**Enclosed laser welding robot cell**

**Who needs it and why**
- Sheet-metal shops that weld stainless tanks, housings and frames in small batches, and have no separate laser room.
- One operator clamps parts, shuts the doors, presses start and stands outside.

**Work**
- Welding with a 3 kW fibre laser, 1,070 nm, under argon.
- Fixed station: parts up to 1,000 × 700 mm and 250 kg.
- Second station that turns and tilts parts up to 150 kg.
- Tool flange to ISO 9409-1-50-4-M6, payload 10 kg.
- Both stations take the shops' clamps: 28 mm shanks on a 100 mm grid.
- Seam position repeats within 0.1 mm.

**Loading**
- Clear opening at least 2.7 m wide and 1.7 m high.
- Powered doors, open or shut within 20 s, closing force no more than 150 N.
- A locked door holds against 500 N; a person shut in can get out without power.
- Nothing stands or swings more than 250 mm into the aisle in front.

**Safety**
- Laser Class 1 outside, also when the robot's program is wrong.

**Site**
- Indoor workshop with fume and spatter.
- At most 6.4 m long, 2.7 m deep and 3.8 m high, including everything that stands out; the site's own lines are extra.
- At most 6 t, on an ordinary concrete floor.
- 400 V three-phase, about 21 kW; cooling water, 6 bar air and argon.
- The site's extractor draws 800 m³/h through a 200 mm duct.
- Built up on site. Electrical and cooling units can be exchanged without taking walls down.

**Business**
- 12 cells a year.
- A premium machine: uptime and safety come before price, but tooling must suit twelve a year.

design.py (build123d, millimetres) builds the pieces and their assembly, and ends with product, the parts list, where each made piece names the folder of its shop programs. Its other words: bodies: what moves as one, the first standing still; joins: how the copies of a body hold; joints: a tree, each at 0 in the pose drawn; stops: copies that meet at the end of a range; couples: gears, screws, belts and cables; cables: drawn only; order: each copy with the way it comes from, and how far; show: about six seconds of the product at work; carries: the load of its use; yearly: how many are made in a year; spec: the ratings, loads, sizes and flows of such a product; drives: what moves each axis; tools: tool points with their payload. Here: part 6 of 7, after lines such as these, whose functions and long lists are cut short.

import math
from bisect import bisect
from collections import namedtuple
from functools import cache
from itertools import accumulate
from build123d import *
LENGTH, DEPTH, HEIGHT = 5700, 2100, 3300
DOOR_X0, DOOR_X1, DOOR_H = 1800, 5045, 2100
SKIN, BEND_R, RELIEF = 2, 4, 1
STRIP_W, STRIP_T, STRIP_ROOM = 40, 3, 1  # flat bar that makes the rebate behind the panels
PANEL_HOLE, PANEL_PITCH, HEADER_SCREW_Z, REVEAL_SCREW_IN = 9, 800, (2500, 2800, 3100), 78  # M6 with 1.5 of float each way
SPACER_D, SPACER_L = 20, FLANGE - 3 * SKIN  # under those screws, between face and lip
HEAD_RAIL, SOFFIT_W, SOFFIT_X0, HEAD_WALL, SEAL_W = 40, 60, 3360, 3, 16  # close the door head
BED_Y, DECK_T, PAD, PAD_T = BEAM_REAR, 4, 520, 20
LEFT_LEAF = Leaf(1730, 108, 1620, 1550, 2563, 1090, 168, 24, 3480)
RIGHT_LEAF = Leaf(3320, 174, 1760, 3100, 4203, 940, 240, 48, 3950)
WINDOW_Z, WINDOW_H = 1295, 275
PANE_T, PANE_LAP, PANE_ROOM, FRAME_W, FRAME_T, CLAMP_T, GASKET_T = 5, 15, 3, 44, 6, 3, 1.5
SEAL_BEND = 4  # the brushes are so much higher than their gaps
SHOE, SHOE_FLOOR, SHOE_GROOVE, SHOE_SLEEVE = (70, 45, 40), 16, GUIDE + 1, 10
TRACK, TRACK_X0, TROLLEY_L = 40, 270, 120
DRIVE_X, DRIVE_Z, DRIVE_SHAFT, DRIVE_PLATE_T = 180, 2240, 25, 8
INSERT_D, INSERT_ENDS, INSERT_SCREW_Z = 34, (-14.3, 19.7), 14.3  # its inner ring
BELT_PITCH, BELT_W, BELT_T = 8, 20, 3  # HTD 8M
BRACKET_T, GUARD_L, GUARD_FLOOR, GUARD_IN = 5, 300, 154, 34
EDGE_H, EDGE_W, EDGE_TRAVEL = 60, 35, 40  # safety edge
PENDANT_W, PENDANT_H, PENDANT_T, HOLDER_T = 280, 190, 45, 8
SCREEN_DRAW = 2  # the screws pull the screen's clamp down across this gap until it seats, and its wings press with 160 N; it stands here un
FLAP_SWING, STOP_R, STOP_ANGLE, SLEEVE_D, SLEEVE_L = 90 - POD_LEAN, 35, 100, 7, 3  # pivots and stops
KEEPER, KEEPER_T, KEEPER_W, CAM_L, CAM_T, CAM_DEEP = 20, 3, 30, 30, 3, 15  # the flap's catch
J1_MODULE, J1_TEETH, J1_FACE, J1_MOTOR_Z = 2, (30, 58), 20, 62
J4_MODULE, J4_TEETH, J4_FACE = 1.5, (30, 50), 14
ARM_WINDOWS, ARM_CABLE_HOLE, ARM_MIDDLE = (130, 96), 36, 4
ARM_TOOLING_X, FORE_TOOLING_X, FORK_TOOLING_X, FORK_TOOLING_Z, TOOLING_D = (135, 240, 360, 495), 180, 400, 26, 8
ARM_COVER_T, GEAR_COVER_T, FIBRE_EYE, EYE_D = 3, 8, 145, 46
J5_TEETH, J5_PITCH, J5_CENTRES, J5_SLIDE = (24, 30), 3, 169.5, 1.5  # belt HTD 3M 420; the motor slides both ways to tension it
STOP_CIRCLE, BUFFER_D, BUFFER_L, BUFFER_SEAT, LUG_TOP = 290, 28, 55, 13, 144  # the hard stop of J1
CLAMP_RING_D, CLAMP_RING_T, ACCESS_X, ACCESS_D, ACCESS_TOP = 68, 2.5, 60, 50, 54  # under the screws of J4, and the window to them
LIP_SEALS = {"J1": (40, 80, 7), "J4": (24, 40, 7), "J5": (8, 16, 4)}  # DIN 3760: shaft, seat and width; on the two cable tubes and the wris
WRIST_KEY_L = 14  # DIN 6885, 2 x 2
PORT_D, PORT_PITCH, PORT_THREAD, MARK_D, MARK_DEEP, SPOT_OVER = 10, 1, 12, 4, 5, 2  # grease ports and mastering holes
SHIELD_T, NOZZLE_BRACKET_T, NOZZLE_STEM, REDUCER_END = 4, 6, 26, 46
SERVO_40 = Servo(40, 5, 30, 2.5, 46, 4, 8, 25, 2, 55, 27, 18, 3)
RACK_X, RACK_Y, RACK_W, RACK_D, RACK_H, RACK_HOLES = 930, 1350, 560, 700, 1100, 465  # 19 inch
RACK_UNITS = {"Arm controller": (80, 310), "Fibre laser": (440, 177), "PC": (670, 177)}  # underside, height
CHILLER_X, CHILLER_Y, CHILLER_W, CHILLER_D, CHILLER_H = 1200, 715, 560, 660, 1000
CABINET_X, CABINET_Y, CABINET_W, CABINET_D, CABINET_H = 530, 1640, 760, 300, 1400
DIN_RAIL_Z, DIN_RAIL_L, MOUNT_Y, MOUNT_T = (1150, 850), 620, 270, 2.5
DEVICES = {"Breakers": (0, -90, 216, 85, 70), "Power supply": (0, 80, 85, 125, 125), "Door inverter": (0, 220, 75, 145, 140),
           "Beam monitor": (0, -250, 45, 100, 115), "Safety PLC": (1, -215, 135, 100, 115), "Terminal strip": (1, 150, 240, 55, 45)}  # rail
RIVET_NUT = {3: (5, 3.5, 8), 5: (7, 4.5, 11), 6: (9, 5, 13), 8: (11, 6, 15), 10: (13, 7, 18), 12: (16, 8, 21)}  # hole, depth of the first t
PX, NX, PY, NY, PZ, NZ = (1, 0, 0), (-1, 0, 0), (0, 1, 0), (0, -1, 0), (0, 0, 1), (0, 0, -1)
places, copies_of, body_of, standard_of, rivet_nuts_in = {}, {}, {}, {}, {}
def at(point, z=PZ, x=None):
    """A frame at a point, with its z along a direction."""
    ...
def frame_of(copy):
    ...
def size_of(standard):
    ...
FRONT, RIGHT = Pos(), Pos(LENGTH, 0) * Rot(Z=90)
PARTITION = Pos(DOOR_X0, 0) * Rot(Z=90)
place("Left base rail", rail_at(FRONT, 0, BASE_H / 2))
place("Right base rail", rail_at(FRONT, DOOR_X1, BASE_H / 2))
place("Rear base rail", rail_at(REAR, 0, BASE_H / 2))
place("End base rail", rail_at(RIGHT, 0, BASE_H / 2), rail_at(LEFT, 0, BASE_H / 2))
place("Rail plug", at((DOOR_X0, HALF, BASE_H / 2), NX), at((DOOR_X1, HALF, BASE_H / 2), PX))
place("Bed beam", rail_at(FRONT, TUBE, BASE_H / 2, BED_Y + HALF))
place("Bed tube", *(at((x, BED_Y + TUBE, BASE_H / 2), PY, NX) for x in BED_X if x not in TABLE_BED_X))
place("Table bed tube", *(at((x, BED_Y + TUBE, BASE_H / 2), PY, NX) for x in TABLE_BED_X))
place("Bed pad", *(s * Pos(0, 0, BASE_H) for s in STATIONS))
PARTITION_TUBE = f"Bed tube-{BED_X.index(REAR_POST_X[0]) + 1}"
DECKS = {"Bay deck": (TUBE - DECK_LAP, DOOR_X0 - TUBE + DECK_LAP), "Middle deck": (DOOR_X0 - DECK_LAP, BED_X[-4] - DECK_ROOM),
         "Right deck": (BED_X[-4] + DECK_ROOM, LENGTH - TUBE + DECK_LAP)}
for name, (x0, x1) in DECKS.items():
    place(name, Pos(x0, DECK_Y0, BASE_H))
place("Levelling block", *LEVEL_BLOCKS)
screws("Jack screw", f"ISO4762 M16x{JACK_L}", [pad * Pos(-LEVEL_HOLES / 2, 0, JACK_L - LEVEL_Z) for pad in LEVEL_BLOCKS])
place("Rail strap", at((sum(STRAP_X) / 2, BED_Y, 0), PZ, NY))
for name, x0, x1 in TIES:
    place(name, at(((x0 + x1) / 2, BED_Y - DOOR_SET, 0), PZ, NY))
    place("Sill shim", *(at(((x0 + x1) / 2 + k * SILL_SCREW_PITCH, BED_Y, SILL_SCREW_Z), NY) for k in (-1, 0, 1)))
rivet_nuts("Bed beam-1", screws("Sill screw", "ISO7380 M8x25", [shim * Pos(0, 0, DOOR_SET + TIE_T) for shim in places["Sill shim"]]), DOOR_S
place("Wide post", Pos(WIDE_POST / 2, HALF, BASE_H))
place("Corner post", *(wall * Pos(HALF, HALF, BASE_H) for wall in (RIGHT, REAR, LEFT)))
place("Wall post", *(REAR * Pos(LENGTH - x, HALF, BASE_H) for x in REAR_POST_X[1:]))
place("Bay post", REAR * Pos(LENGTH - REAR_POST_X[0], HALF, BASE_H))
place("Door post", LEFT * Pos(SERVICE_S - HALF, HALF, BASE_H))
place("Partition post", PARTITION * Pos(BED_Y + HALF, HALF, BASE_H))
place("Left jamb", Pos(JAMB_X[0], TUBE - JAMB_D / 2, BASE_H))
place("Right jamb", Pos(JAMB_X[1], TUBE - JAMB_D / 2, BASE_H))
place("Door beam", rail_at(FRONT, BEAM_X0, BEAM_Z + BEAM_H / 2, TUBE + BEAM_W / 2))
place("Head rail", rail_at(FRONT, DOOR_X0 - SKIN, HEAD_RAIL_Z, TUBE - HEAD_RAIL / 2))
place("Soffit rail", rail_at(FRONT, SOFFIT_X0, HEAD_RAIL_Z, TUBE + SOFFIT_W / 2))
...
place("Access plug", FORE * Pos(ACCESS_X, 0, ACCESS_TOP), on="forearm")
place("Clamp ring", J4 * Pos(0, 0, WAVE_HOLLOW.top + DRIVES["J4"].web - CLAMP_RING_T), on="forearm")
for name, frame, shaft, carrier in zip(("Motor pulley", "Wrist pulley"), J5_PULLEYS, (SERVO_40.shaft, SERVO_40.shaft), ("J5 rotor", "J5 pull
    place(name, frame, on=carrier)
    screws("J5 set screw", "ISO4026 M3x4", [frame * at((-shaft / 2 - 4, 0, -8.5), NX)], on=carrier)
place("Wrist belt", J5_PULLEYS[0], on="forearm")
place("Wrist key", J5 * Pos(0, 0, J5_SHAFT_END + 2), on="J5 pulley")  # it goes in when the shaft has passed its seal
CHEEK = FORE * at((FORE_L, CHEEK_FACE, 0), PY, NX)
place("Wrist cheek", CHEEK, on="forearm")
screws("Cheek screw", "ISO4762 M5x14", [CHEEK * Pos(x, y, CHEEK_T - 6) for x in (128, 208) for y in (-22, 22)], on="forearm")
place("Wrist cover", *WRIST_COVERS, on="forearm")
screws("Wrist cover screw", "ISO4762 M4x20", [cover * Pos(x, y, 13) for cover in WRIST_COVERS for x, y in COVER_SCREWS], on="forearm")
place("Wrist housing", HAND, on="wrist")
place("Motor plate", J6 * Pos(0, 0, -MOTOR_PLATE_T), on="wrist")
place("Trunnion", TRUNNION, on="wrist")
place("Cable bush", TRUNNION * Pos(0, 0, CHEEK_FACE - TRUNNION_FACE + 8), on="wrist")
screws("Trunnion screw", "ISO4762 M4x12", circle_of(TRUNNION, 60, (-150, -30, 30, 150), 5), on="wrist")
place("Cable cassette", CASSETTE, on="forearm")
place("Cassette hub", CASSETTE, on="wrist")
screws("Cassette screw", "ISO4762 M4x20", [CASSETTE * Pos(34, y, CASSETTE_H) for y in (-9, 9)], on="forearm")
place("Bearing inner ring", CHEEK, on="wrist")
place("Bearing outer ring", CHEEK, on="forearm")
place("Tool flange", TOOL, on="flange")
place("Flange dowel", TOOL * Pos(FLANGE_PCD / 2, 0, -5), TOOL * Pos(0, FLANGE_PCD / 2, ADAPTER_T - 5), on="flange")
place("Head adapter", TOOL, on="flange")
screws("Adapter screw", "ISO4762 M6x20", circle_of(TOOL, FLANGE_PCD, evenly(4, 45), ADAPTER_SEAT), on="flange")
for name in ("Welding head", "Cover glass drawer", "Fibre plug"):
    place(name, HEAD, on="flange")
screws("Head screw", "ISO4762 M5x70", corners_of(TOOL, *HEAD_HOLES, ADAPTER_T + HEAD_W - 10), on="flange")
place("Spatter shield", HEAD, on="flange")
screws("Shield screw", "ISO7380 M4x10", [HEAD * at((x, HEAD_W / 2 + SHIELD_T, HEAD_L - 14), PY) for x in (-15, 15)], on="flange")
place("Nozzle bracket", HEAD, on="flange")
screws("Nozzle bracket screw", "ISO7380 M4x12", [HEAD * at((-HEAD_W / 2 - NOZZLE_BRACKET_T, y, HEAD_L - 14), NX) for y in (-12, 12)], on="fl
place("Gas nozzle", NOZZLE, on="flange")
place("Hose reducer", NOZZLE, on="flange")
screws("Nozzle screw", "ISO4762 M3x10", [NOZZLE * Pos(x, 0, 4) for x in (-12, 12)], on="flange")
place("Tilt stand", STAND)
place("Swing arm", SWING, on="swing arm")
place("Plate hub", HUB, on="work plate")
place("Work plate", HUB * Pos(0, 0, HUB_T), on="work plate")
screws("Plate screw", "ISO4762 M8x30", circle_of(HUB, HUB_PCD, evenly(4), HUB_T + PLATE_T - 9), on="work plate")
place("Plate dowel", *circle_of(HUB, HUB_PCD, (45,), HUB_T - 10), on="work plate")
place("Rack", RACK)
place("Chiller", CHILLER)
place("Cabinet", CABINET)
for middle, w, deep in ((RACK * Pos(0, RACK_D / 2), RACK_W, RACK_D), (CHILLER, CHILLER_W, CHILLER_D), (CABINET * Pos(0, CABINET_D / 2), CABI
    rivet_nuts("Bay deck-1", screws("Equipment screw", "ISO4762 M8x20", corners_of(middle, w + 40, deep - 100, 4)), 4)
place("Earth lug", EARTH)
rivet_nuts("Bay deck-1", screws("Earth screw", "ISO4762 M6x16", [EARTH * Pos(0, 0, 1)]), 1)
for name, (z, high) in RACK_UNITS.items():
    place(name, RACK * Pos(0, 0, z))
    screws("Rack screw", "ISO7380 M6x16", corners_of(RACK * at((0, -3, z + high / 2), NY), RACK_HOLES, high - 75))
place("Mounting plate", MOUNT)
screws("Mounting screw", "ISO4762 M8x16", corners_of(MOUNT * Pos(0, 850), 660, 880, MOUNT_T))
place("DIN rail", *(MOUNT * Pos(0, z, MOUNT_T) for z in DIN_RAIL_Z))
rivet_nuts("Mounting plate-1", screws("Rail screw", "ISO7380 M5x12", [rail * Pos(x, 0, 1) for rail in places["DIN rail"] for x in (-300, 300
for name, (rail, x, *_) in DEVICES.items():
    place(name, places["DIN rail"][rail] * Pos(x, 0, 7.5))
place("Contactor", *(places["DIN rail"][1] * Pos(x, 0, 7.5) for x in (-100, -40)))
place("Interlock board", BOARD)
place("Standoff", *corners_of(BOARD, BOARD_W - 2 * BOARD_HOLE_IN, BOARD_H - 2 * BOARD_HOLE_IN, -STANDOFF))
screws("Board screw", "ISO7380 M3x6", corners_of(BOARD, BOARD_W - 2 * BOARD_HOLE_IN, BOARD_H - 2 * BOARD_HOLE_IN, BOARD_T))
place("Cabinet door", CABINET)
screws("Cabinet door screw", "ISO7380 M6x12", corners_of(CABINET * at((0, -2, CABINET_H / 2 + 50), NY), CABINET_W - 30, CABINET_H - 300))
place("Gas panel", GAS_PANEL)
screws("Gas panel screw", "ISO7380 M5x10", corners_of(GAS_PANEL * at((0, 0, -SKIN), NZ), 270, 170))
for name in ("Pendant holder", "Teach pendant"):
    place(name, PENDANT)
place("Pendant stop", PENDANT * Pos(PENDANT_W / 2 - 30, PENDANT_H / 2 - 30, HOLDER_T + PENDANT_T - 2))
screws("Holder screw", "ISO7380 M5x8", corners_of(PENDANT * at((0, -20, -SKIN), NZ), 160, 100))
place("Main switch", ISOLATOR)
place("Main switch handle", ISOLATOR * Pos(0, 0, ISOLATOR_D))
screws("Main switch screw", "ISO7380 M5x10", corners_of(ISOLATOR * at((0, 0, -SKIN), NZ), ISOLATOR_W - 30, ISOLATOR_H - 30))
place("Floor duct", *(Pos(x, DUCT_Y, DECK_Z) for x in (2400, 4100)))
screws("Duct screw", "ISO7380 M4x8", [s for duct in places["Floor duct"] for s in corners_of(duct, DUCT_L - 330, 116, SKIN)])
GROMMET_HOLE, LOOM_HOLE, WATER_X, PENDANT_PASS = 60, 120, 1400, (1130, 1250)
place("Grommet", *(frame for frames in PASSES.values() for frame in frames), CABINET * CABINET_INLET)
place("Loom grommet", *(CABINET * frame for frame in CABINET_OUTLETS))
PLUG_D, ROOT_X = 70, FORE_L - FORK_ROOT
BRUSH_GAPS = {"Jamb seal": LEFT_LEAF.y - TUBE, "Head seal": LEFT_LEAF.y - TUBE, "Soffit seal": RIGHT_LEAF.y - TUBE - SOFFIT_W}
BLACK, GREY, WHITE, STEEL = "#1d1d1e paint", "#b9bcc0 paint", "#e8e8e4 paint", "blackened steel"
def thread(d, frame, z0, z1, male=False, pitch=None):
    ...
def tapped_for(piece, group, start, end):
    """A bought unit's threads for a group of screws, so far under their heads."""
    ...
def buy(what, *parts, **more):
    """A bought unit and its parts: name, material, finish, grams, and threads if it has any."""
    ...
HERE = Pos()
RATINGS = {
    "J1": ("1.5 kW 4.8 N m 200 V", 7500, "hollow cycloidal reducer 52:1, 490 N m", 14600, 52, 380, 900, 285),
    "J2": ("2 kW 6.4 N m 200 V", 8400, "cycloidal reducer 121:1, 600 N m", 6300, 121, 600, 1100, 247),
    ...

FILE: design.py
for side, leaf in LEAVES.items():
    buy(f"laser protection window 1060-1080 nm, {leaf.window_w + 2 * PANE_LAP} x {WINDOW_H + 2 * PANE_LAP} x {PANE_T}", (f"{side} window", "acrylic", "#2f6414 plastic", round(1.8 * leaf.window_w)))
    buy(f"timing pulley HTD 8M-20, {leaf.teeth} teeth, keyed", (f"{side} pulley", "aluminium", "aluminium", 15 * leaf.teeth, [thread(6, at((0, 0, -20), NX), 22, DRIVE_SHAFT / 2)]))
    buy(f"timing belt HTD 8M-20, {2 * (leaf.idler_x - DRIVE_X) + BELT_PITCH * leaf.teeth} long", (f"{side} belt", "rubber", "black rubber", round(0.24 * leaf.idler_x)))
    buy("toothed idler HTD 8M-20 on a stud, with two ball bearings", (f"{side} idler", "aluminium", "aluminium", 15 * leaf.teeth), ("Idler stud", "steel", "steel", 70, [thread(12, HERE, 15, 34, True)]))
    buy("sliding door track 40 x 40 with cross slots, ball-bearing trolleys and rubber end stops, 200 kg", (f"{side} track", "steel", "zinc steel", round(3.1 * (track_end(leaf) - TRACK_X0))),
        ("Trolley", "steel", "zinc steel", 850), ("Track buffer", "rubber", "black rubber", 120))
for name, count in zip(("Motor pulley", "Wrist pulley"), J5_TEETH):
    buy(f"timing pulley HTD 3M-9, {count} teeth, keyed", (name, "aluminium", "aluminium", 0.7 * count, [thread(3, at((0, 0, -8.5), NX), 9, SERVO_40.shaft / 2)]))
buy("timing belt HTD 3M-9, 420 long", ("Wrist belt", "rubber", "black rubber", 10))
buy("belt clamp plate HTD 8M-20", ("Belt clamp", "aluminium", "aluminium", 50))
buy("geared motor 0.37 kW 400 V, hypoid 30:1 that can be driven back, 55 N m, with encoder", ("Gearmotor", "aluminium", "#51657d paint", 11000, tapped_for("Gearmotor", "Gearmotor screw", DRIVE_PLATE_T, DRIVE_PLATE_T + 16)),
    ("Gearmotor shaft", "steel", "steel", 2050))
buy("pillow block UCPH 205 with a self-aligning ball bearing, 14 kN", ("Pillow block", "cast iron", "#2f5a3c paint", 1090),
    ("Pillow insert", "steel", "steel", 120, [thread(6, at((0, 0, INSERT_SCREW_Z), NX), INSERT_D / 2, DRIVE_SHAFT / 2)]))
buy("magnetic guard lock 24 V 8 W, holds 500 N, open without power, coded, two channels", ("Guard lock", "aluminium", "#c8281e plastic", 650))
buy("coded counterplate for a guard lock", ("Lock strike", "steel", "steel", 500))
buy("coded safety switch 24 V, two channels", ("Door switch", "PBT", "#c8281e plastic", 80))
buy("coded actuator for a safety switch, 12 range", ("Switch actuator", "PBT", "#c8281e plastic", 30))
buy("radio receiver for a safety edge, 24 V, two channels", ("Edge receiver", "PBT", "#e3b500 plastic", 80))
buy(f"safety edge {EDGE_W} x {EDGE_H} with {EDGE_TRAVEL} of overtravel, self-adhesive, with its own cell and radio link", ("Safety edge", "rubber EPDM", "black rubber", 2400))
for (name, gap), grams in zip(BRUSH_GAPS.items(), (110, 85, 120)):
    buy(f"light-tight brush seal {SEAL_W} x {gap + SEAL_BEND}, flame retardant, self-adhesive ({name.lower()})", (name, "felt", "black rubber", grams))
buy("laser warning beacon 24 V 5 W, red LED with lamp monitor and 95 dB sounder", ("Warning beacon", "PC", "#e01818 plastic", 260))
buy("safety radar 24 V 2 W, two channels", ("Presence sensor", "PBT", "#e3b500 plastic", 220))
buy("emergency stop 24 V in a box, three opening contacts", ("Escape box", "PC", "#e3b500 plastic", 150), ("Escape button", "PC", "#e01818 plastic", 22))
buy("teach pendant 24 V with three-position enabling switch and emergency stop, 10 m lead", ("Teach pendant", "PC-ABS", "#3a3c40 plastic", 1300), ("Pendant stop", "PC", "#e01818 plastic", 22))
buy("wall holder for a teach pendant", ("Pendant holder", "aluminium", "#3a3c40 paint", 850, tapped_for("Pendant holder", "Holder screw", SKIN, SKIN + HOLDER_T)))
buy("flanged button head screw M6 x 20 to ISO 7380-2", ("Panel screw", "steel", STEEL, 5.5, [thread(6, HERE, 0, -size_of(FLANGED_SCREW)[1], True)]))
buy("flanged button head screw M6 x 60 to ISO 7380-2", ("Corner screw", "steel", STEEL, 13, [thread(6, HERE, -36, -size_of(CORNER_SCREW)[1], True)]))
buy(f"spacer sleeve {SPACER_D} x {PANEL_HOLE} x {SPACER_L}", ("Panel spacer", "mild steel S235", "steel", 86))
buy("hexagon weld nut DIN 929 M6", ("Strip nut", "mild steel S235", "steel", 3, [thread(6, HERE, 0, 5)]))
buy("weld-on hinge 20 x 130", ("Hinge pin half", "mild steel S235", BLACK, 230), ("Hinge socket half", "mild steel S235", BLACK, 230))
buy("bow handle 164", ("Door handle", "PA6-GF30", "black plastic", 90))
buy("touch panel 15 inch 24 V 25 W", ("Touch panel", "aluminium", "#4c4d51 paint", 3000, tapped_for("Touch panel", "Screen screw", SKIN + SCREEN_DRAW, SKIN + SCREEN_DRAW + 9)), ("Touch glass", "glass", "#0a0a0c plastic", 350),
    ("Touch gasket", "foam", "black rubber", 2))
buy("round-base weld nut M5, 22 across", ("Weld nut", "mild steel S235", "steel", 4.5, [thread(5, HERE, 0, 5)]))
for d, (hole, first, length) in RIVET_NUT.items():
    buy(f"blind rivet nut M{d} with thin head, for a hole of {hole}", (f"Rivet nut M{d}", "steel", "zinc steel", round(0.006 * (hole ** 2 - d ** 2) * length, 1), [thread(d, HERE, -first, -length)]))
buy("square nut DIN 557 M4", ("Square nut", "steel", "zinc steel", 0.9, [thread(4, HERE, 0, 3.2)]))
buy("ring terminal M6 for an earth wire of 10 mm2", ("Earth lug", "copper", "tin", 5))
buy("push-in reducer 12 to 6, 10 bar, with FKM seals", ("Hose reducer", "brass", "nickel", 30))
buy(f"spacer sleeve {SLEEVE_D} x 5.2 x {SLEEVE_L}", ("Flap sleeve", "stainless steel 304", "stainless steel", 0.4))
buy(f"spacer sleeve {SHOE_SLEEVE} x 6.2 x {SHOE_FLOOR}", ("Shoe sleeve", "stainless steel 304", "stainless steel", 6))
buy("wide washer ISO 7093 M6", ("Shoe washer", "steel", "zinc steel", 2.8))
buy("main switch 400 V 63 A, three poles, enclosed, lockable", ("Main switch handle", "PA6 V0", "#c8281e plastic", 60),
    ("Main switch", "PC V0", "#c9cbc8 plastic", 1100, tapped_for("Main switch", "Main switch screw", SKIN, 12)))
buy("22 mm pilot device 24 V with two contacts", ("Button holder", "zinc", "chrome", 45, [thread(22, HERE, 0, -16, True, 1)]), ("Mode selector", "PA6", "#55565a plastic", 6),
    ("Start button", "PC", "#14a04a plastic", 3), ("Stop button", "PC", "#d2231e plastic", 3), ("Reset button", "PC", "white plastic", 3), ("Key selector", "zinc", "#2a2a2c plastic", 12),
    ("Emergency stop", "PC", "#e01818 plastic", 22))
buy("ring nut M22 x 1", ("Ring nut", "PA6", "black plastic", 3, [thread(22, HERE, 0, 7, pitch=1)]))
buy("industrial keyboard with touch pad, USB 5 V", ("Keyboard", "stainless steel 304", "#8b8b96 paint", 900), ("Keys", "silicone", "#5d5c6e plastic", 120))
buy("cordless mouse", ("Mouse", "ABS", "#0f4a80 plastic", 90))
buy("cam lock M12 x 1, a quarter turn with detents", ("Flap lock", "zinc", "chrome", 8, [thread(12, HERE, 0, 0.1 - CAM_DEEP, True, 1)]),
    ("Flap lock plug", "zinc", "chrome", 8, tapped_for("Flap lock plug", "Cam screw", 0.1, CAM_T + 7)))
buy(f"cam {CAM_L} long with a square hole of 6", ("Flap cam", "steel", "zinc steel", 11))
buy("thin nut M12 x 1", ("Flap lock nut", "brass", "nickel", 1.4, [thread(12, HERE, 0, 3, pitch=1)]))
buy(f"light-tight cable grommet {GROMMET_HOLE}", ("Grommet", "rubber EPDM", "black rubber", 12))
buy("LED batten 24 V 30 W", ("Light", "PC", "white plastic", 1400))
buy("spring balancer 1 to 3 kg with hose ring", ("Fibre balancer", "aluminium", "#d9a400 paint", 1500))
buy("plate with two keyed round sockets: M36, 35 poles, for motors, brakes and earth; M23, 26 poles, for encoders", ("Base socket", "aluminium", "#77797c paint", 400))
buy(f"buffer {BUFFER_D} x 17 x {BUFFER_L}, a steel bush in a polyurethane jacket", ("Stop buffer", "steel", "black rubber", 100))
buy("taper screw plug DIN 906 M10 x 1", ("Grease plug", "steel", "zinc steel", 4, [thread(PORT_D, HERE, 0, -8, True, PORT_PITCH)]))
for name, (shaft, seat, width) in zip(("J1 tube seal", "J4 tube seal", "J5 shaft seal"), LIP_SEALS.values()):
    buy(f"rotary lip seal {shaft} x {seat} x {width}", (name, "rubber FKM", "black rubber", round((seat ** 2 - shaft ** 2) * width / 900, 1)))
buy(f"parallel key DIN 6885 B {SERVO_40.key} x {SERVO_40.key} x {WRIST_KEY_L}", ("Wrist key", "steel", "steel", 0.4))
buy("flat-cable cassette, 12 ways of 3 A, 200 degrees each way, with keyed sockets", ("Cable cassette", "PBT", "black plastic", 30), ("Cassette hub", "PBT", "black plastic", 9))
buy("sleeve grommet 18 x 21", ("Cable bush", "rubber EPDM", "black rubber", 3))
buy(f"grommet {ARM_CABLE_HOLE} x {ARM_COVER_T}", ("Arm grommet", "rubber EPDM", "black rubber", 5))
buy(f"grommet {EYE_D} x {GEAR_COVER_T}", ("Eye grommet", "rubber EPDM", "black rubber", 6))
buy(f"cable grommet {LOOM_HOLE}", ("Loom grommet", "rubber EPDM", "black rubber", 25))
buy(f"blanking plug {TOOLING_D}", ("Hole plug", "silicone", "white plastic", 0.4))
buy(f"blanking plug {PLUG_D}", ("Core plug", "rubber NBR", "black rubber", 40))
buy(f"blanking plug {ACCESS_D}", ("Access plug", "rubber NBR", "black rubber", 22))
buy("laser welding head 4 kW, 100 collimator, 200 focus, water cooled, with cross-jet", ("Cover glass drawer", "aluminium", "#b3201a paint", 90), ("Fibre plug", "stainless steel 304", "#d9a400 paint", 250),
    ("Welding head", "aluminium", "#34363a paint", 2400, tapped_for("Welding head", "Shield screw", SHIELD_T, 12) + tapped_for("Welding head", "Nozzle bracket screw", NOZZLE_BRACKET_T, 14)))

buy("stainless tank to be welded", ("Workpiece", "stainless steel 304", "stainless steel", 14000), prop=True)
buy("screw clamp for a 28 bore", ("Table clamp", "steel", STEEL, 520))
buy("stop bolt for a 28 bore", ("Stop bolt", "steel", STEEL, 310))
buy("19 inch open rack, 22 U", ("Rack", "steel", "#2b2d31 paint", 45000, tapped_for("Rack", "Rack screw", 3, 20)))
buy("robot controller for eight axes with safe position outputs, 400 V 7.5 kVA, 19 inch", ("Arm controller", "steel", "#8d9196 paint", 45000))
buy("fibre laser 3 kW, 1070 nm, 400 V 9 kW, 19 inch", ("Fibre laser", "steel", "#d5d7da paint", 70000))
buy("industrial PC 230 V 300 W, 19 inch", ("PC", "steel", "#1c1c1e paint", 14000))
buy("chiller 8 kW cooling, 400 V 3.5 kW, its condenser cooled by the site's water", ("Chiller", "steel", "#d5d7da paint", 150000))
buy("control cabinet 760 x 1400 x 300", ("Cabinet", "steel", "#c9cbc8 paint", 70000, tapped_for("Cabinet", "Mounting screw", MOUNT_T, 20) + tapped_for("Cabinet", "Cabinet door screw", 2, 12)))
buy("cabinet front with filter vent", ("Cabinet door", "steel", "#c9cbc8 paint", 15000))
buy("top-hat rail 35 x 7.5", ("DIN rail", "steel", "zinc steel", 210))
for name, what, colour, grams in (("Breakers", "circuit breakers 400 V, 25, 16, 10 and 4 A", "#e4e4e0", 1400),
                                  ("Power supply", "power supply 400 V to 24 V 20 A", "#8d9196", 1500), ("Door inverter", "inverter 400 V 0.55 kW with safe stop 1 and safe torque off", "#2b2d31", 1100),
                                  ("Safety PLC", "safety PLC 24 V, 40 inputs, 16 outputs", "#e3b500", 600), ("Terminal strip", "double-deck terminal strip, 80 ways, with earth and four 24 V fuses of 2 to 6 A", "#8d9196", 500),
                                  ("Beam monitor", "programmable safe motion monitor 24 V 6 W for the position and direction of a robot's tool, PL d, two channels", "#e3b500", 300),
                                  ("Contactor", "contactor 400 V 25 A, 24 V coil, guided contacts", "#5f6368", 550)):
    buy(f"{what}, clip-on", (name, "PA6 V0", f"{colour} plastic", grams))
buy("gas and air panel: two regulators 10 bar, two solenoid valves 24 V", ("Gas panel", "aluminium", "aluminium", 3200, tapped_for("Gas panel", "Gas panel screw", SKIN, SKIN + 10)))


# ================================================================ product: joints and drives
def every(*names):
    return [copy for name in names for copy in copies_of[name]]


def along(frame, way=PZ):
    return [round(v, 6) + 0.0 for v in (frame * Pos(*way)).position - frame.position]


def hinge(name, on, moves, frame, way=PZ, **more):
    return {"name": name, "type": "hinge", "on": on, "moves": moves, "at": list(frame.position), "axis": along(frame, way), **more}


# The ranges are those of arm and positioner themselves. The controller's safe zones, which keep them off walls, table and each other, are left out
AXES = {"J1": ("cabin", "turret", PZ, (-167, 167)), "J2": ("turret", "lower arm", NZ, (-145, 80)), "J3": ("lower arm", "elbow", NZ, (-75, 145)),
        "J4": ("elbow", "forearm", PZ, (-190, 190)), "J5": ("forearm", "wrist", PZ, (-210, 50)), "J6": ("wrist", "flange", PZ, (-220, 220)),
        "Tilt": ("cabin", "swing arm", PZ, (-90, 90)), "Turn": ("swing arm", "work plate", PZ, (-190, 190))}
joints, couples, drives, stops = [], [], [], []
for axis, (parent, child, way, span) in AXES.items():
    drive, (ratio, rated, peak, speed) = DRIVES[axis], RATINGS[axis][4:]
    joints += [hinge(axis, parent, child, drive.frame, way, range=span), hinge(f"{axis} rotor", drive.motor_on, f"{axis} rotor", drive.motor)]
    if axis not in COAXIAL:
        joints.append(hinge(drive.input_on, drive.motor_on, drive.input_on, drive.frame, PZ if axis == "J4" else NZ))
    couples.append({"follows": drive.input_on, "drive": axis, "ratio": -ratio, "between": [f"{axis} reducer input-1", f"{axis} reducer output-1"], "unit": True})
    drives.append({"joint": axis, "by": [f"{axis} motor-1", f"{axis} rotor-1"], "rated": rated, "peak": peak, "speed": speed, "brake": True})
couples += [{"follows": f"{axis} rotor", "drive": f"{axis} gear", "ratio": -wheel / pinion, "between": [f"{axis} pinion-1", f"{axis} gear-1"]} for axis, (pinion, wheel) in (("J1", J1_TEETH), ("J4", J4_TEETH))]
couples.append({"follows": "J5 rotor", "drive": "J5 pulley", "between": ["Motor pulley-1", "Wrist pulley-1"], "belt": "Wrist belt-1"})

joints.append(hinge("door shaft", "cabin", "door shaft", DRIVE))
for side, leaf in LEAVES.items():
    door, own = f"{side.lower()} door", leaf_parts[side]
    joints += [{"name": door, "type": "slide", "on": "cabin", "moves": door, "at": list(frame_of(own["trolleys"][0]).position), "axis": NX, "range": [0, leaf.travel]},
               hinge(f"{side.lower()} idler", "cabin", f"{side.lower()} idler", frame_of(f"{side} idler-1"), PZ if side == "Left" else NZ)]
    stops += [{"joint": door, "at": end, "between": [trolley, buffer]} for end, trolley, buffer in zip((leaf.travel, 0), own["trolleys"], own["buffers"])]
    couples.append({"follows": f"{side.lower()} idler", "drive": "door shaft", "between": [f"{side} idler-1", f"{side} pulley-1"], "belt": f"{side} belt-1"})
couples += [{"follows": "door shaft", "drive": "right door", "ratio": -360 / (RIGHT_LEAF.teeth * BELT_PITCH), "between": ["Right pulley-1", leaf_parts["Right"]["clamps"][0]], "belt": "Right belt-1"},
            {"follows": "left door", "drive": "door shaft", "ratio": -LEFT_LEAF.teeth * BELT_PITCH / 360, "between": [leaf_parts["Left"]["clamps"][0], "Left pulley-1"], "belt": "Left belt-1"}]
# The drive gives 900 N at the belt; its inverter limits the closing force to 75 N at the right leaf, which is 150 at the left, and runs the last 500 at 100 mm/s. When the safety edge is touched it brakes and reverses:
# from full speed the 17 J of leaves and rotor take 12 at 1,400 N, and the response 15 more, within the edge's overtravel. It has no brake, so that without power the doors are pushed open by hand.
# Its motor turns the door shaft, and both leaves follow by their belts; it is listed at the right leaf
drives.append({"joint": "right door", "by": ["Gearmotor-1", "Gearmotor shaft-1"], "rated": 900, "peak": 1400, "speed": 300, "brake": False})
joints += [hinge("mouse flap", "cabin", "mouse flap", PIVOT, NX, range=[0, FLAP_SWING], holds_by="hand"),
           hinge("flap cam", "cabin", "flap cam", FLAP_LOCK, NZ, range=[0, 90], holds_by=["Flap lock plug-1", "Flap lock-1"], after={"mouse flap": FLAP_SWING}),
           hinge("service door", "cabin", "service door", HINGES[0], NZ, range=[0, 178.5], lifts_off=True)]
stops += [{"joint": "mouse flap", "at": end, "between": ["Mouse flap-1", "Flap sleeve-2"]} for end in (0, FLAP_SWING)]
stops += [{"joint": "service door", "at": 0, "between": ["Service door-1", "Wide post-1"]}, {"joint": "service door", "at": 178.5, "between": ["Door handle-1", "Side panel-1"]}]

# ================================================================ product: joins and order of assembly
# The screws of arm, positioner and door gear go in with medium thread locker, and the faces of motors, reducer outputs and gear cover take liquid gasket.
# The gear rooms are filled with semi-fluid reducer grease, NLGI 00.
joins, order = [], []


def join(kind, first, *others):
    joins.extend([first, other, kind] for other in others)


def put(way, travel, *copies):
    return [{"put": list(copies), "from": list(way), "travel": travel}]


def one_by_one(way, travel, *copies):
    return [step for copy in copies for step in put(way, travel, copy)]


def fit(*copies, travel=None, way=PZ):
    """Copies that each come along their own z, those with the same way in one step."""
    steps = {}
    for copy in copies:
        steps.setdefault((tuple(along(frame_of(copy), way)), copy.rpartition("-")[0]), []).append(copy)
    return [step for (direction, name), names in steps.items() for step in put(direction, travel or size_of(standard_of[name])[1] + 20, *names)]


def screw_in(*groups):
    return fit(*every(*groups))


def reach_in(copies, *moves, travel=None):
    """Screws that are brought in by straight moves: their own length along their axis, then these, from their place outward."""
    return [{"put": step["put"], "path": [[v * step["travel"] for v in step["from"]], *(list(move) for move in moves)]} for step in fit(*copies, travel=travel)]


def laid(how, *copies):
    return [{"put": [copy], "in_place": how} for copy in copies]


def group(name, way, travel, *steps):
    return [{"group": name, "steps": [step for some in steps for step in some]}, *put(way, travel, f"@{name}")]


def with_nuts(sheet, way, travel):
    """A sheet, with the nuts and pads that are welded to it beforehand."""
    if sheet not in nuts_on:
        return put(way, travel, f"{sheet}-1")
    join("weld", f"{sheet}-1", *nuts_on[sheet])
    return group(sheet, way, travel, put(way, 50, f"{sheet}-1"), fit(*nuts_on[sheet], travel=20))


def set_rivet_nuts(*hosts):
    for host in hosts:
        join("crimp", host, *rivet_nuts_in.get(host, []))
    return fit(*(nut for host in hosts for nut in rivet_nuts_in.get(host, [])), travel=30)


def set_strips(*hosts):
    """The strips that are welded to these copies, and their nuts; each comes from outside its wall, those on the rails first."""
    own = sorted(((copy, wall, host) for host in hosts for copy, wall in strips_on.get(host, [])), key=lambda entry: "rail" not in entry[0])
    for copy, _, host in own:
        join("weld", host, copy)
        join("weld", copy, *strip_nuts.get(copy, []))
    return [step for copy, wall, _ in own for step in put(along(wall, NY), 200, copy) + fit(*strip_nuts.get(copy, []), travel=20)]


def nearest(copy, *names):
    return min(every(*names), key=lambda other: (frame_of(other).position - frame_of(copy).position).length)


# base and bed: one MAG weldment. Its mitres, and those of the roof frame, are welded all round and dressed flush before painting.
bed_tubes, levelling_blocks = every("Bed tube", "Table bed tube"), every("Levelling block")
base_rails = every("Rear base rail", "End base rail", "Left base rail", "Right base rail")
join("weld", "End base rail-1", "Rear base rail-1", "Right base rail-1", "Bed beam-1")
join("weld", "End base rail-2", "Rear base rail-1", "Left base rail-1", "Bed beam-1")
join("weld", "Left base rail-1", "Rail plug-1", "Rail strap-1")
join("weld", "Right base rail-1", "Rail plug-2")
join("weld", "Bed beam-1", *bed_tubes, *levelling_blocks[::2], "Rail strap-1")
join("weld", "Rear base rail-1", *bed_tubes, *levelling_blocks[1::2], *every(*DECKS))
join("weld", "End base rail-1", "Right deck-1")
join("weld", "End base rail-2", "Bay deck-1")
join("weld", PARTITION_TUBE, "Bay deck-1", "Middle deck-1")
for pad in levelling_blocks:
    join("weld", pad, min(bed_tubes, key=lambda copy: abs(frame_of(copy).position.X - frame_of(pad).position.X)))
for sheet, (x0, x1) in DECKS.items():
    join("weld", f"{sheet}-1", "Bed beam-1", *(copy for copy in bed_tubes if x0 < frame_of(copy).position.X < x1))
for pad in every("Bed pad"):
    join("weld", pad, *(copy for copy in bed_tubes if abs(frame_of(copy).position.X - frame_of(pad).position.X) < PAD / 2))
order += one_by_one(PZ, 200, *base_rails, "Bed beam-1") + fit(*every("Rail plug"), travel=50, way=NZ)
order += put(PZ, 200, *bed_tubes) + put(PZ, 200, *levelling_blocks) + [{"put": ["Rail strap-1"], "path": [[200, 0, 0], [0, 0, 200]]}]
order += set_rivet_nuts(*base_rails, *bed_tubes, "Bed beam-1") + set_strips(*base_rails)
order += put(PZ, 200, *every("Bed pad")) + put(PZ, 200, *every(*DECKS)) + set_rivet_nuts("Bay deck-1") + fit(*every("Jack screw"), travel=150)

# sill: the guides are stitch welded to the ties against a straight edge
join("weld", "Left floor guide-1", *every("Long tie"))
join("weld", "Right floor guide-1", *every("Long tie", "Short tie"))
order += group("sill", PZ, 200, put(PZ, 50, "Right floor guide-1"), one_by_one(NZ, 100, *every("Long tie", "Short tie")), put(PZ, 100, "Left floor guide-1"))
order += put(PZ, 100, *every("Sill shim")) + screw_in("Sill screw")

# pedestals
for k in (1, 2):
    foot, column, top, gussets = f"Pedestal foot-{k}", f"Pedestal column-{k}", f"Pedestal top-{k}", every("Gusset")[4 * k - 4:4 * k]
    join("weld", column, foot, top, *gussets)
    join("weld", foot, *gussets)
    join("press", top, *every("Foot dowel")[2 * k - 2:2 * k])
    order += group(f"pedestal {k}", PZ, 700, put(PZ, 100, foot), put(PZ, 100, column), fit(*gussets, travel=200, way=PX), put(PZ, 100, top))
order += put(PZ, 40, *every("Pedestal washer", "Foot dowel")) + screw_in("Pedestal bolt")


# positioner, table and arm
def reducer_in(axis):
    out, parts = along(DRIVES[axis].frame), every(*(f"{axis} reducer {part}" for part in ("case", "output", *["input"] * (axis not in DRAWN_OUT))))
    return group(f"{axis} reducer", out, 200, put(out, 100, *parts), laid("opened", f"{axis} O-ring-1"))


def motor_unit(axis):
    return every(*(f"{axis} {part}" for part in ("motor", "rotor", "brake", "encoder")))


def motor_in(axis, *pinion):
    back = along(DRIVES[axis].motor, NZ)
    if pinion:
        screw = fit(*every(f"{axis} input screw"), travel=130) if axis in DRAWN_OUT else screw_in(f"{axis} set screw")
        steps = group(f"{axis} motor", back, 320, put(back, 100, *motor_unit(axis)), put(along(DRIVES[axis].motor), 80, *pinion), screw)
    else:
        steps = put(back, 320, *motor_unit(axis))
    return steps + screw_in(f"{axis} motor screw")


def coaxial_drive(axis):
    return reducer_in(axis) + screw_in(f"{axis} case screw") + motor_in(axis, f"{axis} reducer input-1")


def output_screws(axis, travel):
    washers = fit(*every(f"{axis} output washer"), travel=travel) if f"{axis} output" in WASHERS else []
    return washers + fit(*every(f"{axis} output screw"), travel=travel)


def link_on(axis, link, travel=60):
    return put(along(DRIVES[axis].frame), 200, link) + output_screws(axis, travel)


order += put(PZ, 200, "Tilt stand-1") + fit(*stand_bolts[1]) + coaxial_drive("Tilt") + link_on("Tilt", "Swing arm-1") + coaxial_drive("Turn") + link_on("Turn", "Plate hub-1")
order += put(PZ, 40, "Plate dowel-1") + put(PZ, 100, "Work plate-1") + screw_in("Plate screw")
for leg, foot, long, short in zip(every("Table leg"), every("Table foot"), (1, 2, 1, 2), (1, 1, 2, 2)):
    join("weld", leg, foot, "Table top-1", f"Long apron-{long}", f"Short apron-{short}")
join("weld", "Table top-1", *every("Long apron", "Short apron"))
order += group("table", PZ, 900, put(PZ, 100, "Table top-1"), put(NZ, 100, *every("Table leg")), put(NZ, 800, *every("Long apron", "Short apron")), put(NZ, 100, *every("Table foot")))
order += screw_in("Table bolt") + put(PZ, 100, *every("Stop bolt")) + put(PZ, 100, "Workpiece-1") + put(PZ, 150, *every("Table clamp"))
for copy in every("Workpiece", "Stop bolt"):
    join("rests", copy, "Table top-1")
for clamp in every("Table clamp"):
    join("clamp", clamp, "Table top-1")  # its shank cocks in the bore as its spindle presses on the work
order += put(PZ, 200, "Arm base-1") + fit(*stand_bolts[0]) + fit("Base socket-1", travel=60) + screw_in("Socket screw")
order += fit("Stop buffer-1", travel=50) + fit("Buffer screw-1")
order += fit("J1 tube seal-1", travel=40) + reducer_in("J1") + screw_in("J1 case screw") + put(PZ, 60, "J1 gear-1") + screw_in("J1 gear screw")
order += group("turret", PZ, 200, put(PZ, 100, "Turret-1"), fit("Stop buffer-2", travel=50), fit("Buffer screw-2")) + output_screws("J1", 350)
order += put(PZ, 420, "J1 cable tube-1") + motor_in("J1", "J1 pinion-1") + coaxial_drive("J2") + link_on("J2", "Lower arm-1", 120)
order += group("elbow", along(J3, NZ), 250, put(PZ, 100, "Elbow housing-1"), coaxial_drive("J3"), reducer_in("J4"), screw_in("J4 case screw"), fit("J4 gear-1", travel=200),
               screw_in("J4 gear screw"), fit(*every("Cover dowel"), travel=30), fit("Gear cover-1", travel=200), screw_in("Gear cover screw"),
               fit("J4 cable tube-1", travel=280), motor_in("J4", "J4 pinion-1"))
order += output_screws("J3", 120) + fit("Shoulder cover-1", "Elbow cover-1", travel=40) + screw_in("Shoulder cover screw", "Elbow cover screw") + laid("opened", *every("Arm grommet", "Eye grommet"))
order += group("forearm", along(J4), 200, put(PZ, 100, "Forearm-1"), fit("J4 tube seal-1", "J5 shaft seal-1", travel=130))
order += fit("Clamp ring-1", travel=560) + output_screws("J4", 560) + fit("Core plug-1", "Access plug-1", travel=200)
order += reducer_in("J5") + screw_in("J5 case screw") + put(along(J5), 170, *motor_unit("J5"))

order += fit(*every("Square nut"), travel=150) + fit(*every("J5 motor washer"), travel=30) + screw_in("J5 motor screw") + fit(*every("Hole plug"), travel=15)
order += fit("Wrist key-1", travel=60, way=PX) + fit("Motor pulley-1", "Wrist pulley-1", travel=50) + screw_in("J5 set screw") + laid("wound", "Wrist belt-1")
order += link_on("J5", "Wrist housing-1", 110)
order += group("J6 cartridge", along(J6), 200, put(PZ, 100, "Motor plate-1"), motor_in("J6"), reducer_in("J6"), fit("J6 input screw-1", travel=40)) + screw_in("J6 case screw")
order += link_on("J6", "Tool flange-1") + fit("Trunnion-1", travel=60) + screw_in("Trunnion screw") + put(along(CHEEK), 60, "Bearing inner ring-1", "Bearing outer ring-1")
order += laid("opened", "Cable bush-1") + fit("Wrist cheek-1", travel=60) + screw_in("Cheek screw") + put(along(CHEEK), 60, "Cable cassette-1", "Cassette hub-1") + screw_in("Cassette screw")
order += fit(*every("Wrist cover"), travel=60) + screw_in("Wrist cover screw") + fit(*every("Grease plug"), travel=30)
order += fit("Flange dowel-1", travel=30) + fit("Head adapter-1", travel=60) + fit(*every("Adapter screw"), travel=60)
order += group("head", along(TOOL), 200, put(PZ, 100, *every("Welding head", "Cover glass drawer", "Fibre plug")), fit("Flange dowel-2", travel=30, way=NZ),
               fit("Spatter shield-1", travel=100, way=PY), screw_in("Shield screw"),
               fit("Nozzle bracket-1", travel=100, way=NX), screw_in("Nozzle bracket screw"), fit("Gas nozzle-1", travel=60), screw_in("Nozzle screw"), fit("Hose reducer-1", travel=30, way=NZ))
order += screw_in("Head screw")
join("press", "Hose reducer-1", "Gas nozzle-1")  # it is pushed on, and its own collet grips the stem
join("glue", "J1 cable tube-1", "Turret-1")  # retaining compound
join("glue", "J4 cable tube-1", "Gear cover-1")
join("press", "Arm base-1", "J1 tube seal-1")
join("press", "Forearm-1", "Core plug-1", "Access plug-1", "J4 tube seal-1", "J5 shaft seal-1")
join("press", "Cassette hub-1", "Cable bush-1")
for copy in every("Hole plug"):
    join("press", copy, "Lower arm-1" if body_of[copy] == "lower arm" else "Forearm-1")
join("press", "Bearing inner ring-1", "Trunnion-1")
join("press", "Flange dowel-1", "Tool flange-1")
join("press", "Flange dowel-2", "Welding head-1")
join("press", "Elbow housing-1", *every("Cover dowel"))
join("press", "Plate dowel-1", "Plate hub-1")

# posts: each weldment has its cleats
for copy, own in cleats.items():
    join("weld", copy, *own)
join("weld", "Door beam-1", "Wide post-1", "Left jamb-1", "Right jamb-1")
join("weld", "Head rail-1", "Left jamb-1", "Right jamb-1", "Soffit rail-1")
join("weld", "Soffit rail-1", "Right jamb-1", "Soffit cap-1")
join("weld", "Cross rail-1", "Corner post-1", "Corner post-2")
join("weld", "Lintel-1", "Wide post-1", "Door post-1")
join("weld", "Door post-1", *every("Hinge pin half"))
join("weld", "Wide post-1", post_pad)


def erected(name, first, posts, *steps):
    members = (first, *(copy for copy, _ in posts))
    return group(name, PZ, 1500, put(PZ, 100, first), *(put(way, 200, copy) for copy, way in posts), *steps, set_strips(*members),
                 fit(*(cleat for copy in members for cleat in cleats.get(copy, [])), travel=100, way=PX))


for copy in ("Corner post-3", *every("Wall post", "Bay post", "Partition post")):
    order += erected(copy, copy, [])
order += erected("portal", "Door beam-1", [("Wide post-1", NY), ("Left jamb-1", NY), ("Right jamb-1", NY), ("Head rail-1", NY), ("Soffit rail-1", PY), ("Soffit cap-1", NX),
                                           ("Lintel-1", NX), ("Door post-1", PY)], put(NX, 50, *every("Hinge pin half")), put(PY, 50, post_pad),
                 set_rivet_nuts("Door beam-1", "Right jamb-1"))
order += erected("end frame", "Cross rail-1", [("Corner post-1", NY), ("Corner post-2", PY)])


def bolt_cleats(bolt):
    """Each comes through its wall's opening, beside the strips; the partition's come through the bay."""
    return [step for screw, washer, wall, side in cleat_bolts[bolt] for copy in (washer, screw)
            for step in reach_in([copy], along(frame_of(copy), (0, 0, 30)), along(wall, (side * STRIP_W, 0, 0)), along(wall, (0, 2 * DOOR_X0 if wall is PARTITION else -200, 0)), travel=50)]


for seal, host in (("Jamb seal-1", "Left jamb-1"), ("Head seal-1", "Head rail-1"), ("Soffit seal-1", "Soffit rail-1")):
    join("glue", seal, host)
    order += put(PY, 100, seal)
order += bolt_cleats("Foot bolt")

# sliding doors: the skin is stitch welded to the frame from inside, and the liner to the skin's folds
# Each leaf is lowered behind the door beam, and set on its guide from inside.
HANGING = {"Left": [(-60, 0, 0), (0, 0, 100), (0, 66, 0), (150, 0, 0), (0, 140, 0)], "Right": [(0, 0, 100), (0, 141, 0)]}
for side in LEAVES:
    own, skin, rails = leaf_parts[side], f"{side} leaf skin-1", every(*(f"{side} {rail} rail" for rail in ("bottom", "middle", "top")))
    for stile in own["stiles"]:
        join("weld", stile, skin, *rails)
    join("weld", f"{side} leaf liner-1" if side == "Left" else skin, *own["strip"])
    join("weld", skin, f"{side} window frame-1", f"{side} leaf liner-1", *rails)
    join("glue", f"{side} window gasket-1", f"{side} window-1", f"{side} window clamp-1")  # double-sided glazing tape
    order += [{"group": f"{side} leaf", "steps": put(PY, 100, *own["stiles"]) + set_rivet_nuts(*own["stiles"]) + put(NY, 100, skin) + put(PY, 100, *rails) + put(PY, 100, f"{side} window frame-1")
               + with_nuts(f"{side} leaf liner", PY, 100) + one_by_one(PY, 100, *every(f"{side} window", f"{side} window gasket", f"{side} window clamp")) + fit(*own["window screws"])
               + put(PY if side == "Left" else NY, 50, *own["strip"]) + set_rivet_nuts(*rails) + put(NZ, 100, *own["shoes"]) + fit(*own["shoe sleeves"], *own["shoe washers"], travel=50) + fit(*own["shoe screws"])}]
    order += [{"put": [f"@{side} leaf"], "path": [*map(list, HANGING[side]), [0, 0, HEIGHT]]}]
order += [{"put": ["Pocket fin-1"], "path": [[-100, 0, 0], [0, 0, 80], [0, 320, 0], [0, 0, HEIGHT]]}] + screw_in("Fin screw")
for side, own in leaf_parts.items():
    past_soffit = [[0, 100, 0]] if side == "Left" else []
    order += [{"put": [f"{side} track-1", *own["trolleys"], *own["buffers"]], "path": [*past_soffit, [LENGTH, 0, 0]]}, {"put": own["track screws"], "path": [[0, 0, -70], [0, -300, 0]]}]
    order += reach_in(own["trolley screws"], (0, 0, 60), (0, -300, 0))
for side, own in leaf_parts.items():
    order += [{"put": [f"{side} belt bracket-1"], "path": [[0, 0, 5], [0, 300, 0]]}] + fit(*own["bracket screws"])
order += group("door drive", PY, 400, put(PY, 50, "Drive plate-1"), put(PY, 250, "Gearmotor-1", "Gearmotor shaft-1"), screw_in("Gearmotor screw"),
               one_by_one(NY, 200, "Right pulley-1", "Left pulley-1"), screw_in("Pulley set screw"), put(NY, 60, "Pillow block-1", "Pillow insert-1"), screw_in("Insert set screw"))
order += screw_in("Drive plate screw") + reach_in(every("Pillow washer", "Pillow screw"), (400, 0, 0), (0, -400, 0), travel=300)
for side in LEAVES:
    own, out = leaf_parts[side], along(frame_of(f"{side} idler-1"))
    order += group(f"{side} idler", out, 300, put(out, 50, *own["idler bracket"]), put([-v for v in out], 80, f"{side} idler-1", *own["stud"]), put(out, 50, *own["idler nut"]))
    order += fit(*own["idler screws"]) + laid("wound", f"{side} belt-1") + put(PX, 100, *own["clamps"]) + fit(*own["clamp screws"])
    order += put(PX, GUARD_L, *own["guard"]) + fit(*own["guard screws"])
join("glue", "Safety edge-1", "Right leaf skin-1")
order += put(PX, 100, "Safety edge-1") + put(PX, 200, "Closing channel-1") + screw_in("Channel screw") + put(PY, 100, "Guard lock-1") + fit(*lock_screws[0])
order += put(PY, 400, "Guard lock-2") + fit(*lock_screws[1]) + put(PY, 100, "Lock strike-1") + screw_in("Strike screw") + put(PY, 60, "Door handle-2") + fit(*handle_screws["right door"])
order += put(NY, 200, "Door switch-1", "Edge receiver-1") + screw_in("Switch screw") + put(NY, 200, "Switch bracket-1") + screw_in("Switch bracket screw")
order += put(NY, 200, "Switch actuator-1") + screw_in("Actuator screw")
order += one_by_one(PY, 100, *every("Drive cover")) + screw_in("Drive cover screw")

# console
pod_parts = every("Pod side", "Pod back")
join("weld", "Pod shell-1", *pod_parts[:2])
join("weld", "Pod back-1", *pod_parts[:2], *every("Pod ear"))
join("weld", "Mouse flap-1", "Flap keeper-1")
join("rests", "Mouse-1", "Mouse flap-1")
join("glue", "Touch gasket-1", "Touch glass-1", "Touch panel-1")  # bonded by its maker


def button_in(k):
    head = (*every(*HEADS)[:6], "Emergency stop-2")[k]
    return put(along(BUTTONS[k]), 80, f"Button holder-{k + 1}", head) + fit(f"Ring nut-{k + 1}", travel=70)


fittings = {
    "Console panel": put(NY, 80, *every("Touch panel", "Touch glass", "Touch gasket")) + put(PY, 80, "Screen clamp-1") + screw_in("Screen screw") + [step for k in range(6) for step in button_in(k)] + group(
        "pod", NY, 300, put(NY, 50, "Pod back-1"), put(NY, 80, *every("Pod ear")), put(NY, 200, *every("Pod side")), put(NY, 200, "Pod shell-1"), set_rivet_nuts("Pod shell-1"),
        put(along(FLAP_LOCK), 30, "Flap lock-1", "Flap lock plug-1"), fit("Flap lock nut-1", "Flap cam-1", travel=20), screw_in("Cam screw"),
        group("flap", NY, 250, put(PZ, 50, "Mouse flap-1"), put(PZ, 50, "Flap keeper-1")), fit(*every("Flap sleeve"), travel=20), screw_in("Flap screw"),
        put(along(KEYBOARD), 50, "Keyboard-1", "Keys-1"), screw_in("Keyboard screw")) + screw_in("Pod screw"),
    "Bay panel": put(PY, 150, "Main switch-1", "Main switch handle-1") + screw_in("Main switch screw"),
    "Partition panel": button_in(6) + put(PX, 100, "Gas panel-1", "Pendant holder-1") + screw_in("Gas panel screw", "Holder screw"),
}
for name, sides in spacers.items():
    fittings[name] = [step for own, way in sides for step in put(along(RIGHT, (way, 0, 0)), 60, *own)]
    join("weld", f"{name}-1", *(copy for own, _ in sides for copy in own))

OVER_THE_WALL = (0, 0, HEIGHT)


def hang(name, way=NY, travel=400):
    """Each liner, and then its panel with rivet nuts, spot-welded stiffeners and fittings."""
    steps = []
    for k, (wall, *_) in enumerate(PANELS[name]):
        copy, inward = f"{name}-{k + 1}", along(wall, PY)
        join("weld", copy, *stiffeners.get(name, []))
        if name in LINERS:
            liner_copy = f"{LINERS[name]}-{k + 1}"
            if liner_copy in rivet_nuts_in:
                steps += group(liner_copy, along(wall, NY), travel, put(inward, 100, liner_copy), set_rivet_nuts(liner_copy)) + fit(*liner_screws)
            else:
                steps += put(along(wall, NY), travel, liner_copy)
        steps += group(copy, along(wall, way), travel, put(inward, 100, copy), put(inward, 100, *stiffeners[name]) if name in stiffeners else [],
                       set_strips(copy), set_rivet_nuts(copy), fittings.get(name, []))
    return steps


def fasten(name):
    """The screws come down through the open roof, inside the rails and the door beam; those of a reveal come through the doorway."""
    wall, s0, s1, *_ = PANELS[name][0]
    aside, inward = min(400, (s1 - s0) / 2), 400 if wall is FRONT else 40
    return ([step for own, way in rebate_screws[name] for step in reach_in(own, along(wall, (way * aside, 0, 0)), along(wall, (0, inward, 0)), OVER_THE_WALL)]
            + [step for copy in reveal_screws.get(name, []) for step in reach_in([copy], along(frame_of(copy), (0, 0, STRIP_W)), (0, -300, 0))] + fit(*corner_screws.get(name, [])))


# roof frame: one weldment
roof_tubes = every("Long roof rail", "End roof rail", "Roof beam")
for rail in every("Long roof rail"):
    join("weld", rail, *every("End roof rail", "Roof beam"))
order += hang("Partition panel", PZ, HEIGHT) + fasten("Partition panel")
order += group("roof frame", PZ, 700, put(PZ, 200, "Long roof rail-1"), put(PZ, 200, *every("End roof rail")), put(PZ, 200, "Long roof rail-2"), put(PZ, 200, *every("Roof beam")),
               set_rivet_nuts(*roof_tubes), set_strips(*roof_tubes), put(NZ, 100, *every("Light", "Fibre balancer", "Presence sensor", "Warning beacon")),
               screw_in("Light screw", "Balancer screw", "Sensor screw", "Beacon screw")) + bolt_cleats("Head bolt")
order += put(PX, 100, "Pocket sheet-1") + screw_in("Pocket screw")

# walls: the header goes in last, between the two reveals
for name in sorted(PANELS, key=lambda name: name == "Header panel"):
    if name != "Partition panel":
        order += hang(name) + fasten(name)

# equipment: each unit is wheeled in through the service door when the walls are screwed fast, and can go out again that way
rail_devices = [(f"{name}-1", rail) for name, (rail, *_) in DEVICES.items()] + [(copy, 1) for copy in every("Contactor")]

for copy, rail in rail_devices:
    join("clamp", copy, f"DIN rail-{rail + 1}")
join("press", "Mounting plate-1", *every("Standoff"))
join("rests", "Teach pendant-1", "Pendant holder-1")
mounting_plate = group("mounting plate", NY, 400, put(NY, 50, "Mounting plate-1"), put(PY, 30, *every("Standoff")), set_rivet_nuts("Mounting plate-1"), put(NY, 50, *every("DIN rail")),
                       screw_in("Rail screw"), one_by_one(PX, 800, *sorted((copy for copy, _ in rail_devices), key=lambda copy: frame_of(copy).position.X)),
                       put(NY, 50, "Interlock board-1"), screw_in("Board screw"))
order += [{"group": "cabinet", "steps": put(PZ, 100, "Cabinet-1") + mounting_plate + screw_in("Mounting screw") + put(NY, 100, "Cabinet door-1") + screw_in("Cabinet door screw")},
          {"group": "rack", "steps": put(PZ, 100, "Rack-1") + put(NX, 700, *every(*RACK_UNITS)) + screw_in("Rack screw")}]
order += put(PZ, 30, "Earth lug-1") + screw_in("Earth screw")
DOORWAY_Y = 660
for unit, middle, own in (("@cabinet", CABINET_Y + CABINET_D / 2, slice(8, 12)), ("@rack", RACK_Y, slice(4)), ("Chiller-1", CHILLER_Y, slice(4, 8))):
    way_out = [[0, DOORWAY_Y - middle, 0], [-2 * DOOR_X0, 0, 0]]
    order += [{"put": [unit], "path": [[0, 0, 20], *way_out]}] + reach_in(every("Equipment screw")[own], (0, 0, CABINET_H), *way_out)
# The hatches are shut when the leads and hoses behind them have been connected.
for (copy, own), maze in zip(hatch_screws.items(), (None, *low_mazes)):
    inward = along(frame_of(copy), (0, 0, 300))
    if maze:
        join("weld", copy, maze)
        order += [{"group": copy, "steps": put(PX, 50, copy) + put(PX, 100, maze)}]
    order += [{"put": [f"@{copy}" if maze else copy], "path": [inward, list(OVER_THE_WALL)]}] + reach_in(own, inward, OVER_THE_WALL)
for k, box in enumerate(STOP_BOXES):
    order += put(along(box), 100, f"Escape box-{k + 1}", f"Escape button-{k + 1}") + reach_in(every("Escape box screw")[2 * k:2 * k + 2], along(box, (0, 0, 200)), OVER_THE_WALL)
order += put(PZ, 150, "Teach pendant-1", "Pendant stop-1")
for k, duct in enumerate(every("Floor duct")):
    order += [{"put": [duct], "path": [[0, 0, 200], [-400 * k, -1, 0], OVER_THE_WALL]}] + fit(*every("Duct screw")[4 * k:4 * k + 4])
order += laid("opened", *every("Grommet", "Loom grommet"))
join("weld", "Service door-1", "Service door tray-1", *every("Hinge socket half"))
order += [{"group": "service leaf", "steps": with_nuts("Service door", PX, 50) + with_nuts("Service door tray", PX, 100) + put(NX, 50, *every("Hinge socket half")) + put(NX, 50, "Door handle-1")
           + fit(*handle_screws["service door"]) + put(PX, 80, "Lock strike-2") + screw_in("Service strike screw")},
          {"put": ["@service leaf"], "turn": {"at": list(HINGES[0].position), "axis": list(NZ), "angle": 90}, "from": list(PZ), "travel": 100}]
for maze in roof_mazes:
    sheet = nearest(maze, "Vent roof sheet", "Fume roof sheet")
    spigot = every("Fume spigot") if sheet.startswith("Fume") else []
    join("weld", sheet, maze, *spigot)
    order += group(sheet, PZ, 300, put(PZ, 50, sheet), put(NZ, 100, maze), put(PZ, 100, *spigot) if spigot else [])
order += put(PZ, 300, *every("Roof sheet")) + screw_in("Roof screw") + [{"put": ["Mouse-1"], "path": [[0, 0, KEEPER + 5], [0, -200, 0]]}]

# ================================================================ product: cables, fibre and hoses
# 400 V, three phases, neutral and earth, 31 A on 10 mm2, fused at 40 A by the site: inlet cable > main switch > breakers >
#   25 A, through both contactors > fibre laser, 9 kW;  16 A > arm controller, 7.5 kVA;  10 A > chiller, 3.5 kW;  4 A > PC (230 V), door inverter and power supply.
# Earth: each unit by its own core; the mounting plate and the frame by a wire each; the panels by their screws in masked threads.
# 200 V servo outputs of the arm controller: J1, J2, Tilt 30 A peak on 2.5 mm2; J3, Turn 17 A on 1.5 mm2; J4 8 A on 0.5 mm2; J5 and J6 3 A on 0.25 mm2.
#   Each motor's power lead also holds the two cores of its 24 V brake, and its encoder lead the 5 V supply and the data pair.
#   Inside the arm the leads are thin-walled single cores in braided sleeves, which bear twisting: 18 phases, 12 brake cores and earth on one socket, 24 encoder cores on the other.
# 400 V, 1.2 A from the door inverter > geared motor; its encoder cores run in the same cable. Safety PLC > inverter: open, shut, slow, safe stop and torque off.
# 24 V, 20 A from the power supply > four fused terminals > safety PLC, interlock board, touch panel 1 A, lights 3.8 A, guard locks 0.7 A, gas valves 0.5 A, radars 0.3 A,
#   beacons 0.4 A, beam monitor 0.3 A, pilot lamps; 5 V from the touch panel > keyboard; 24 V from the arm controller > teach pendant.
# Laser: arm controller > emission on and power set-point, and back ready and fault; PC > recipes for laser and controller; the chiller's flow and temperature contact > safety PLC.
# Stop circuit: the five emergency stops, the door switch, both guard locks and the three radars, two channels each > safety PLC > contactors, safe torque off of controller
#   and inverter, and the two relays of the interlock board, which open the laser's two enable loops. A stop also releases the guard locks.
#   The safety edge's receiver > safety PLC > the inverter brakes and reverses the doors.
#   With a door open the laser is off, and the axes run only in teach mode, at 250 mm/s, while the pendant's enabling switch is held at its middle.
# Beam interlock: the arm controller's safe axis positions > beam monitor > safety PLC, on two channels > the same two relays, in 30 ms and whatever the program says.
#   The laser is enabled only while the focus is over the table or the positioner's plate, no higher than 1,300, and the beam points down within 45 degrees of plumb.
#   Toward the doors the whole beam, taken as a cone of 6 degrees to each side, must reach the floor behind the right leaf.
#   So a steady beam can't reach the roof, it is kept off the doors and their windows, and it meets the partition, behind which lies the locked bay, 850 or more past its focus.
# Warning: safety PLC > both beacons, which flash and sound for 5 s before the doors lock and stay lit while the laser is enabled; their lamp monitors > safety PLC, which enables nothing without them.
# The trays, clips and ties that carry and relieve the cables are left out
cables = []
POWER, SIGNAL, MAINS = "#e0701c rubber", "#2f8a4c rubber", "black rubber"


def via(frame, *points, on="cabin"):
    """Corners of a cable's way, on a body."""
    return [(on, (frame * Pos(*point)).position) for point in points]


def legs_of(way):
    return [b - a for (_, a), (_, b) in zip(way, way[1:])]


def beside(way, u, v=0):
    """The same way, in a lane that lies so far to its side."""
    heads = [leg.normalized() for leg in legs_of(way)]
    start = Plane((0, 0, 0), z_dir=heads[0])
    shift, lane = start.x_dir * u + start.y_dir * v, []
    for (body, corner), before, after in zip(way, heads[:1] + heads, heads + heads[-1:]):
        shift -= before * (shift.dot(before + after) / before.dot(before + after))
        lane.append((body, corner + shift))
    return lane
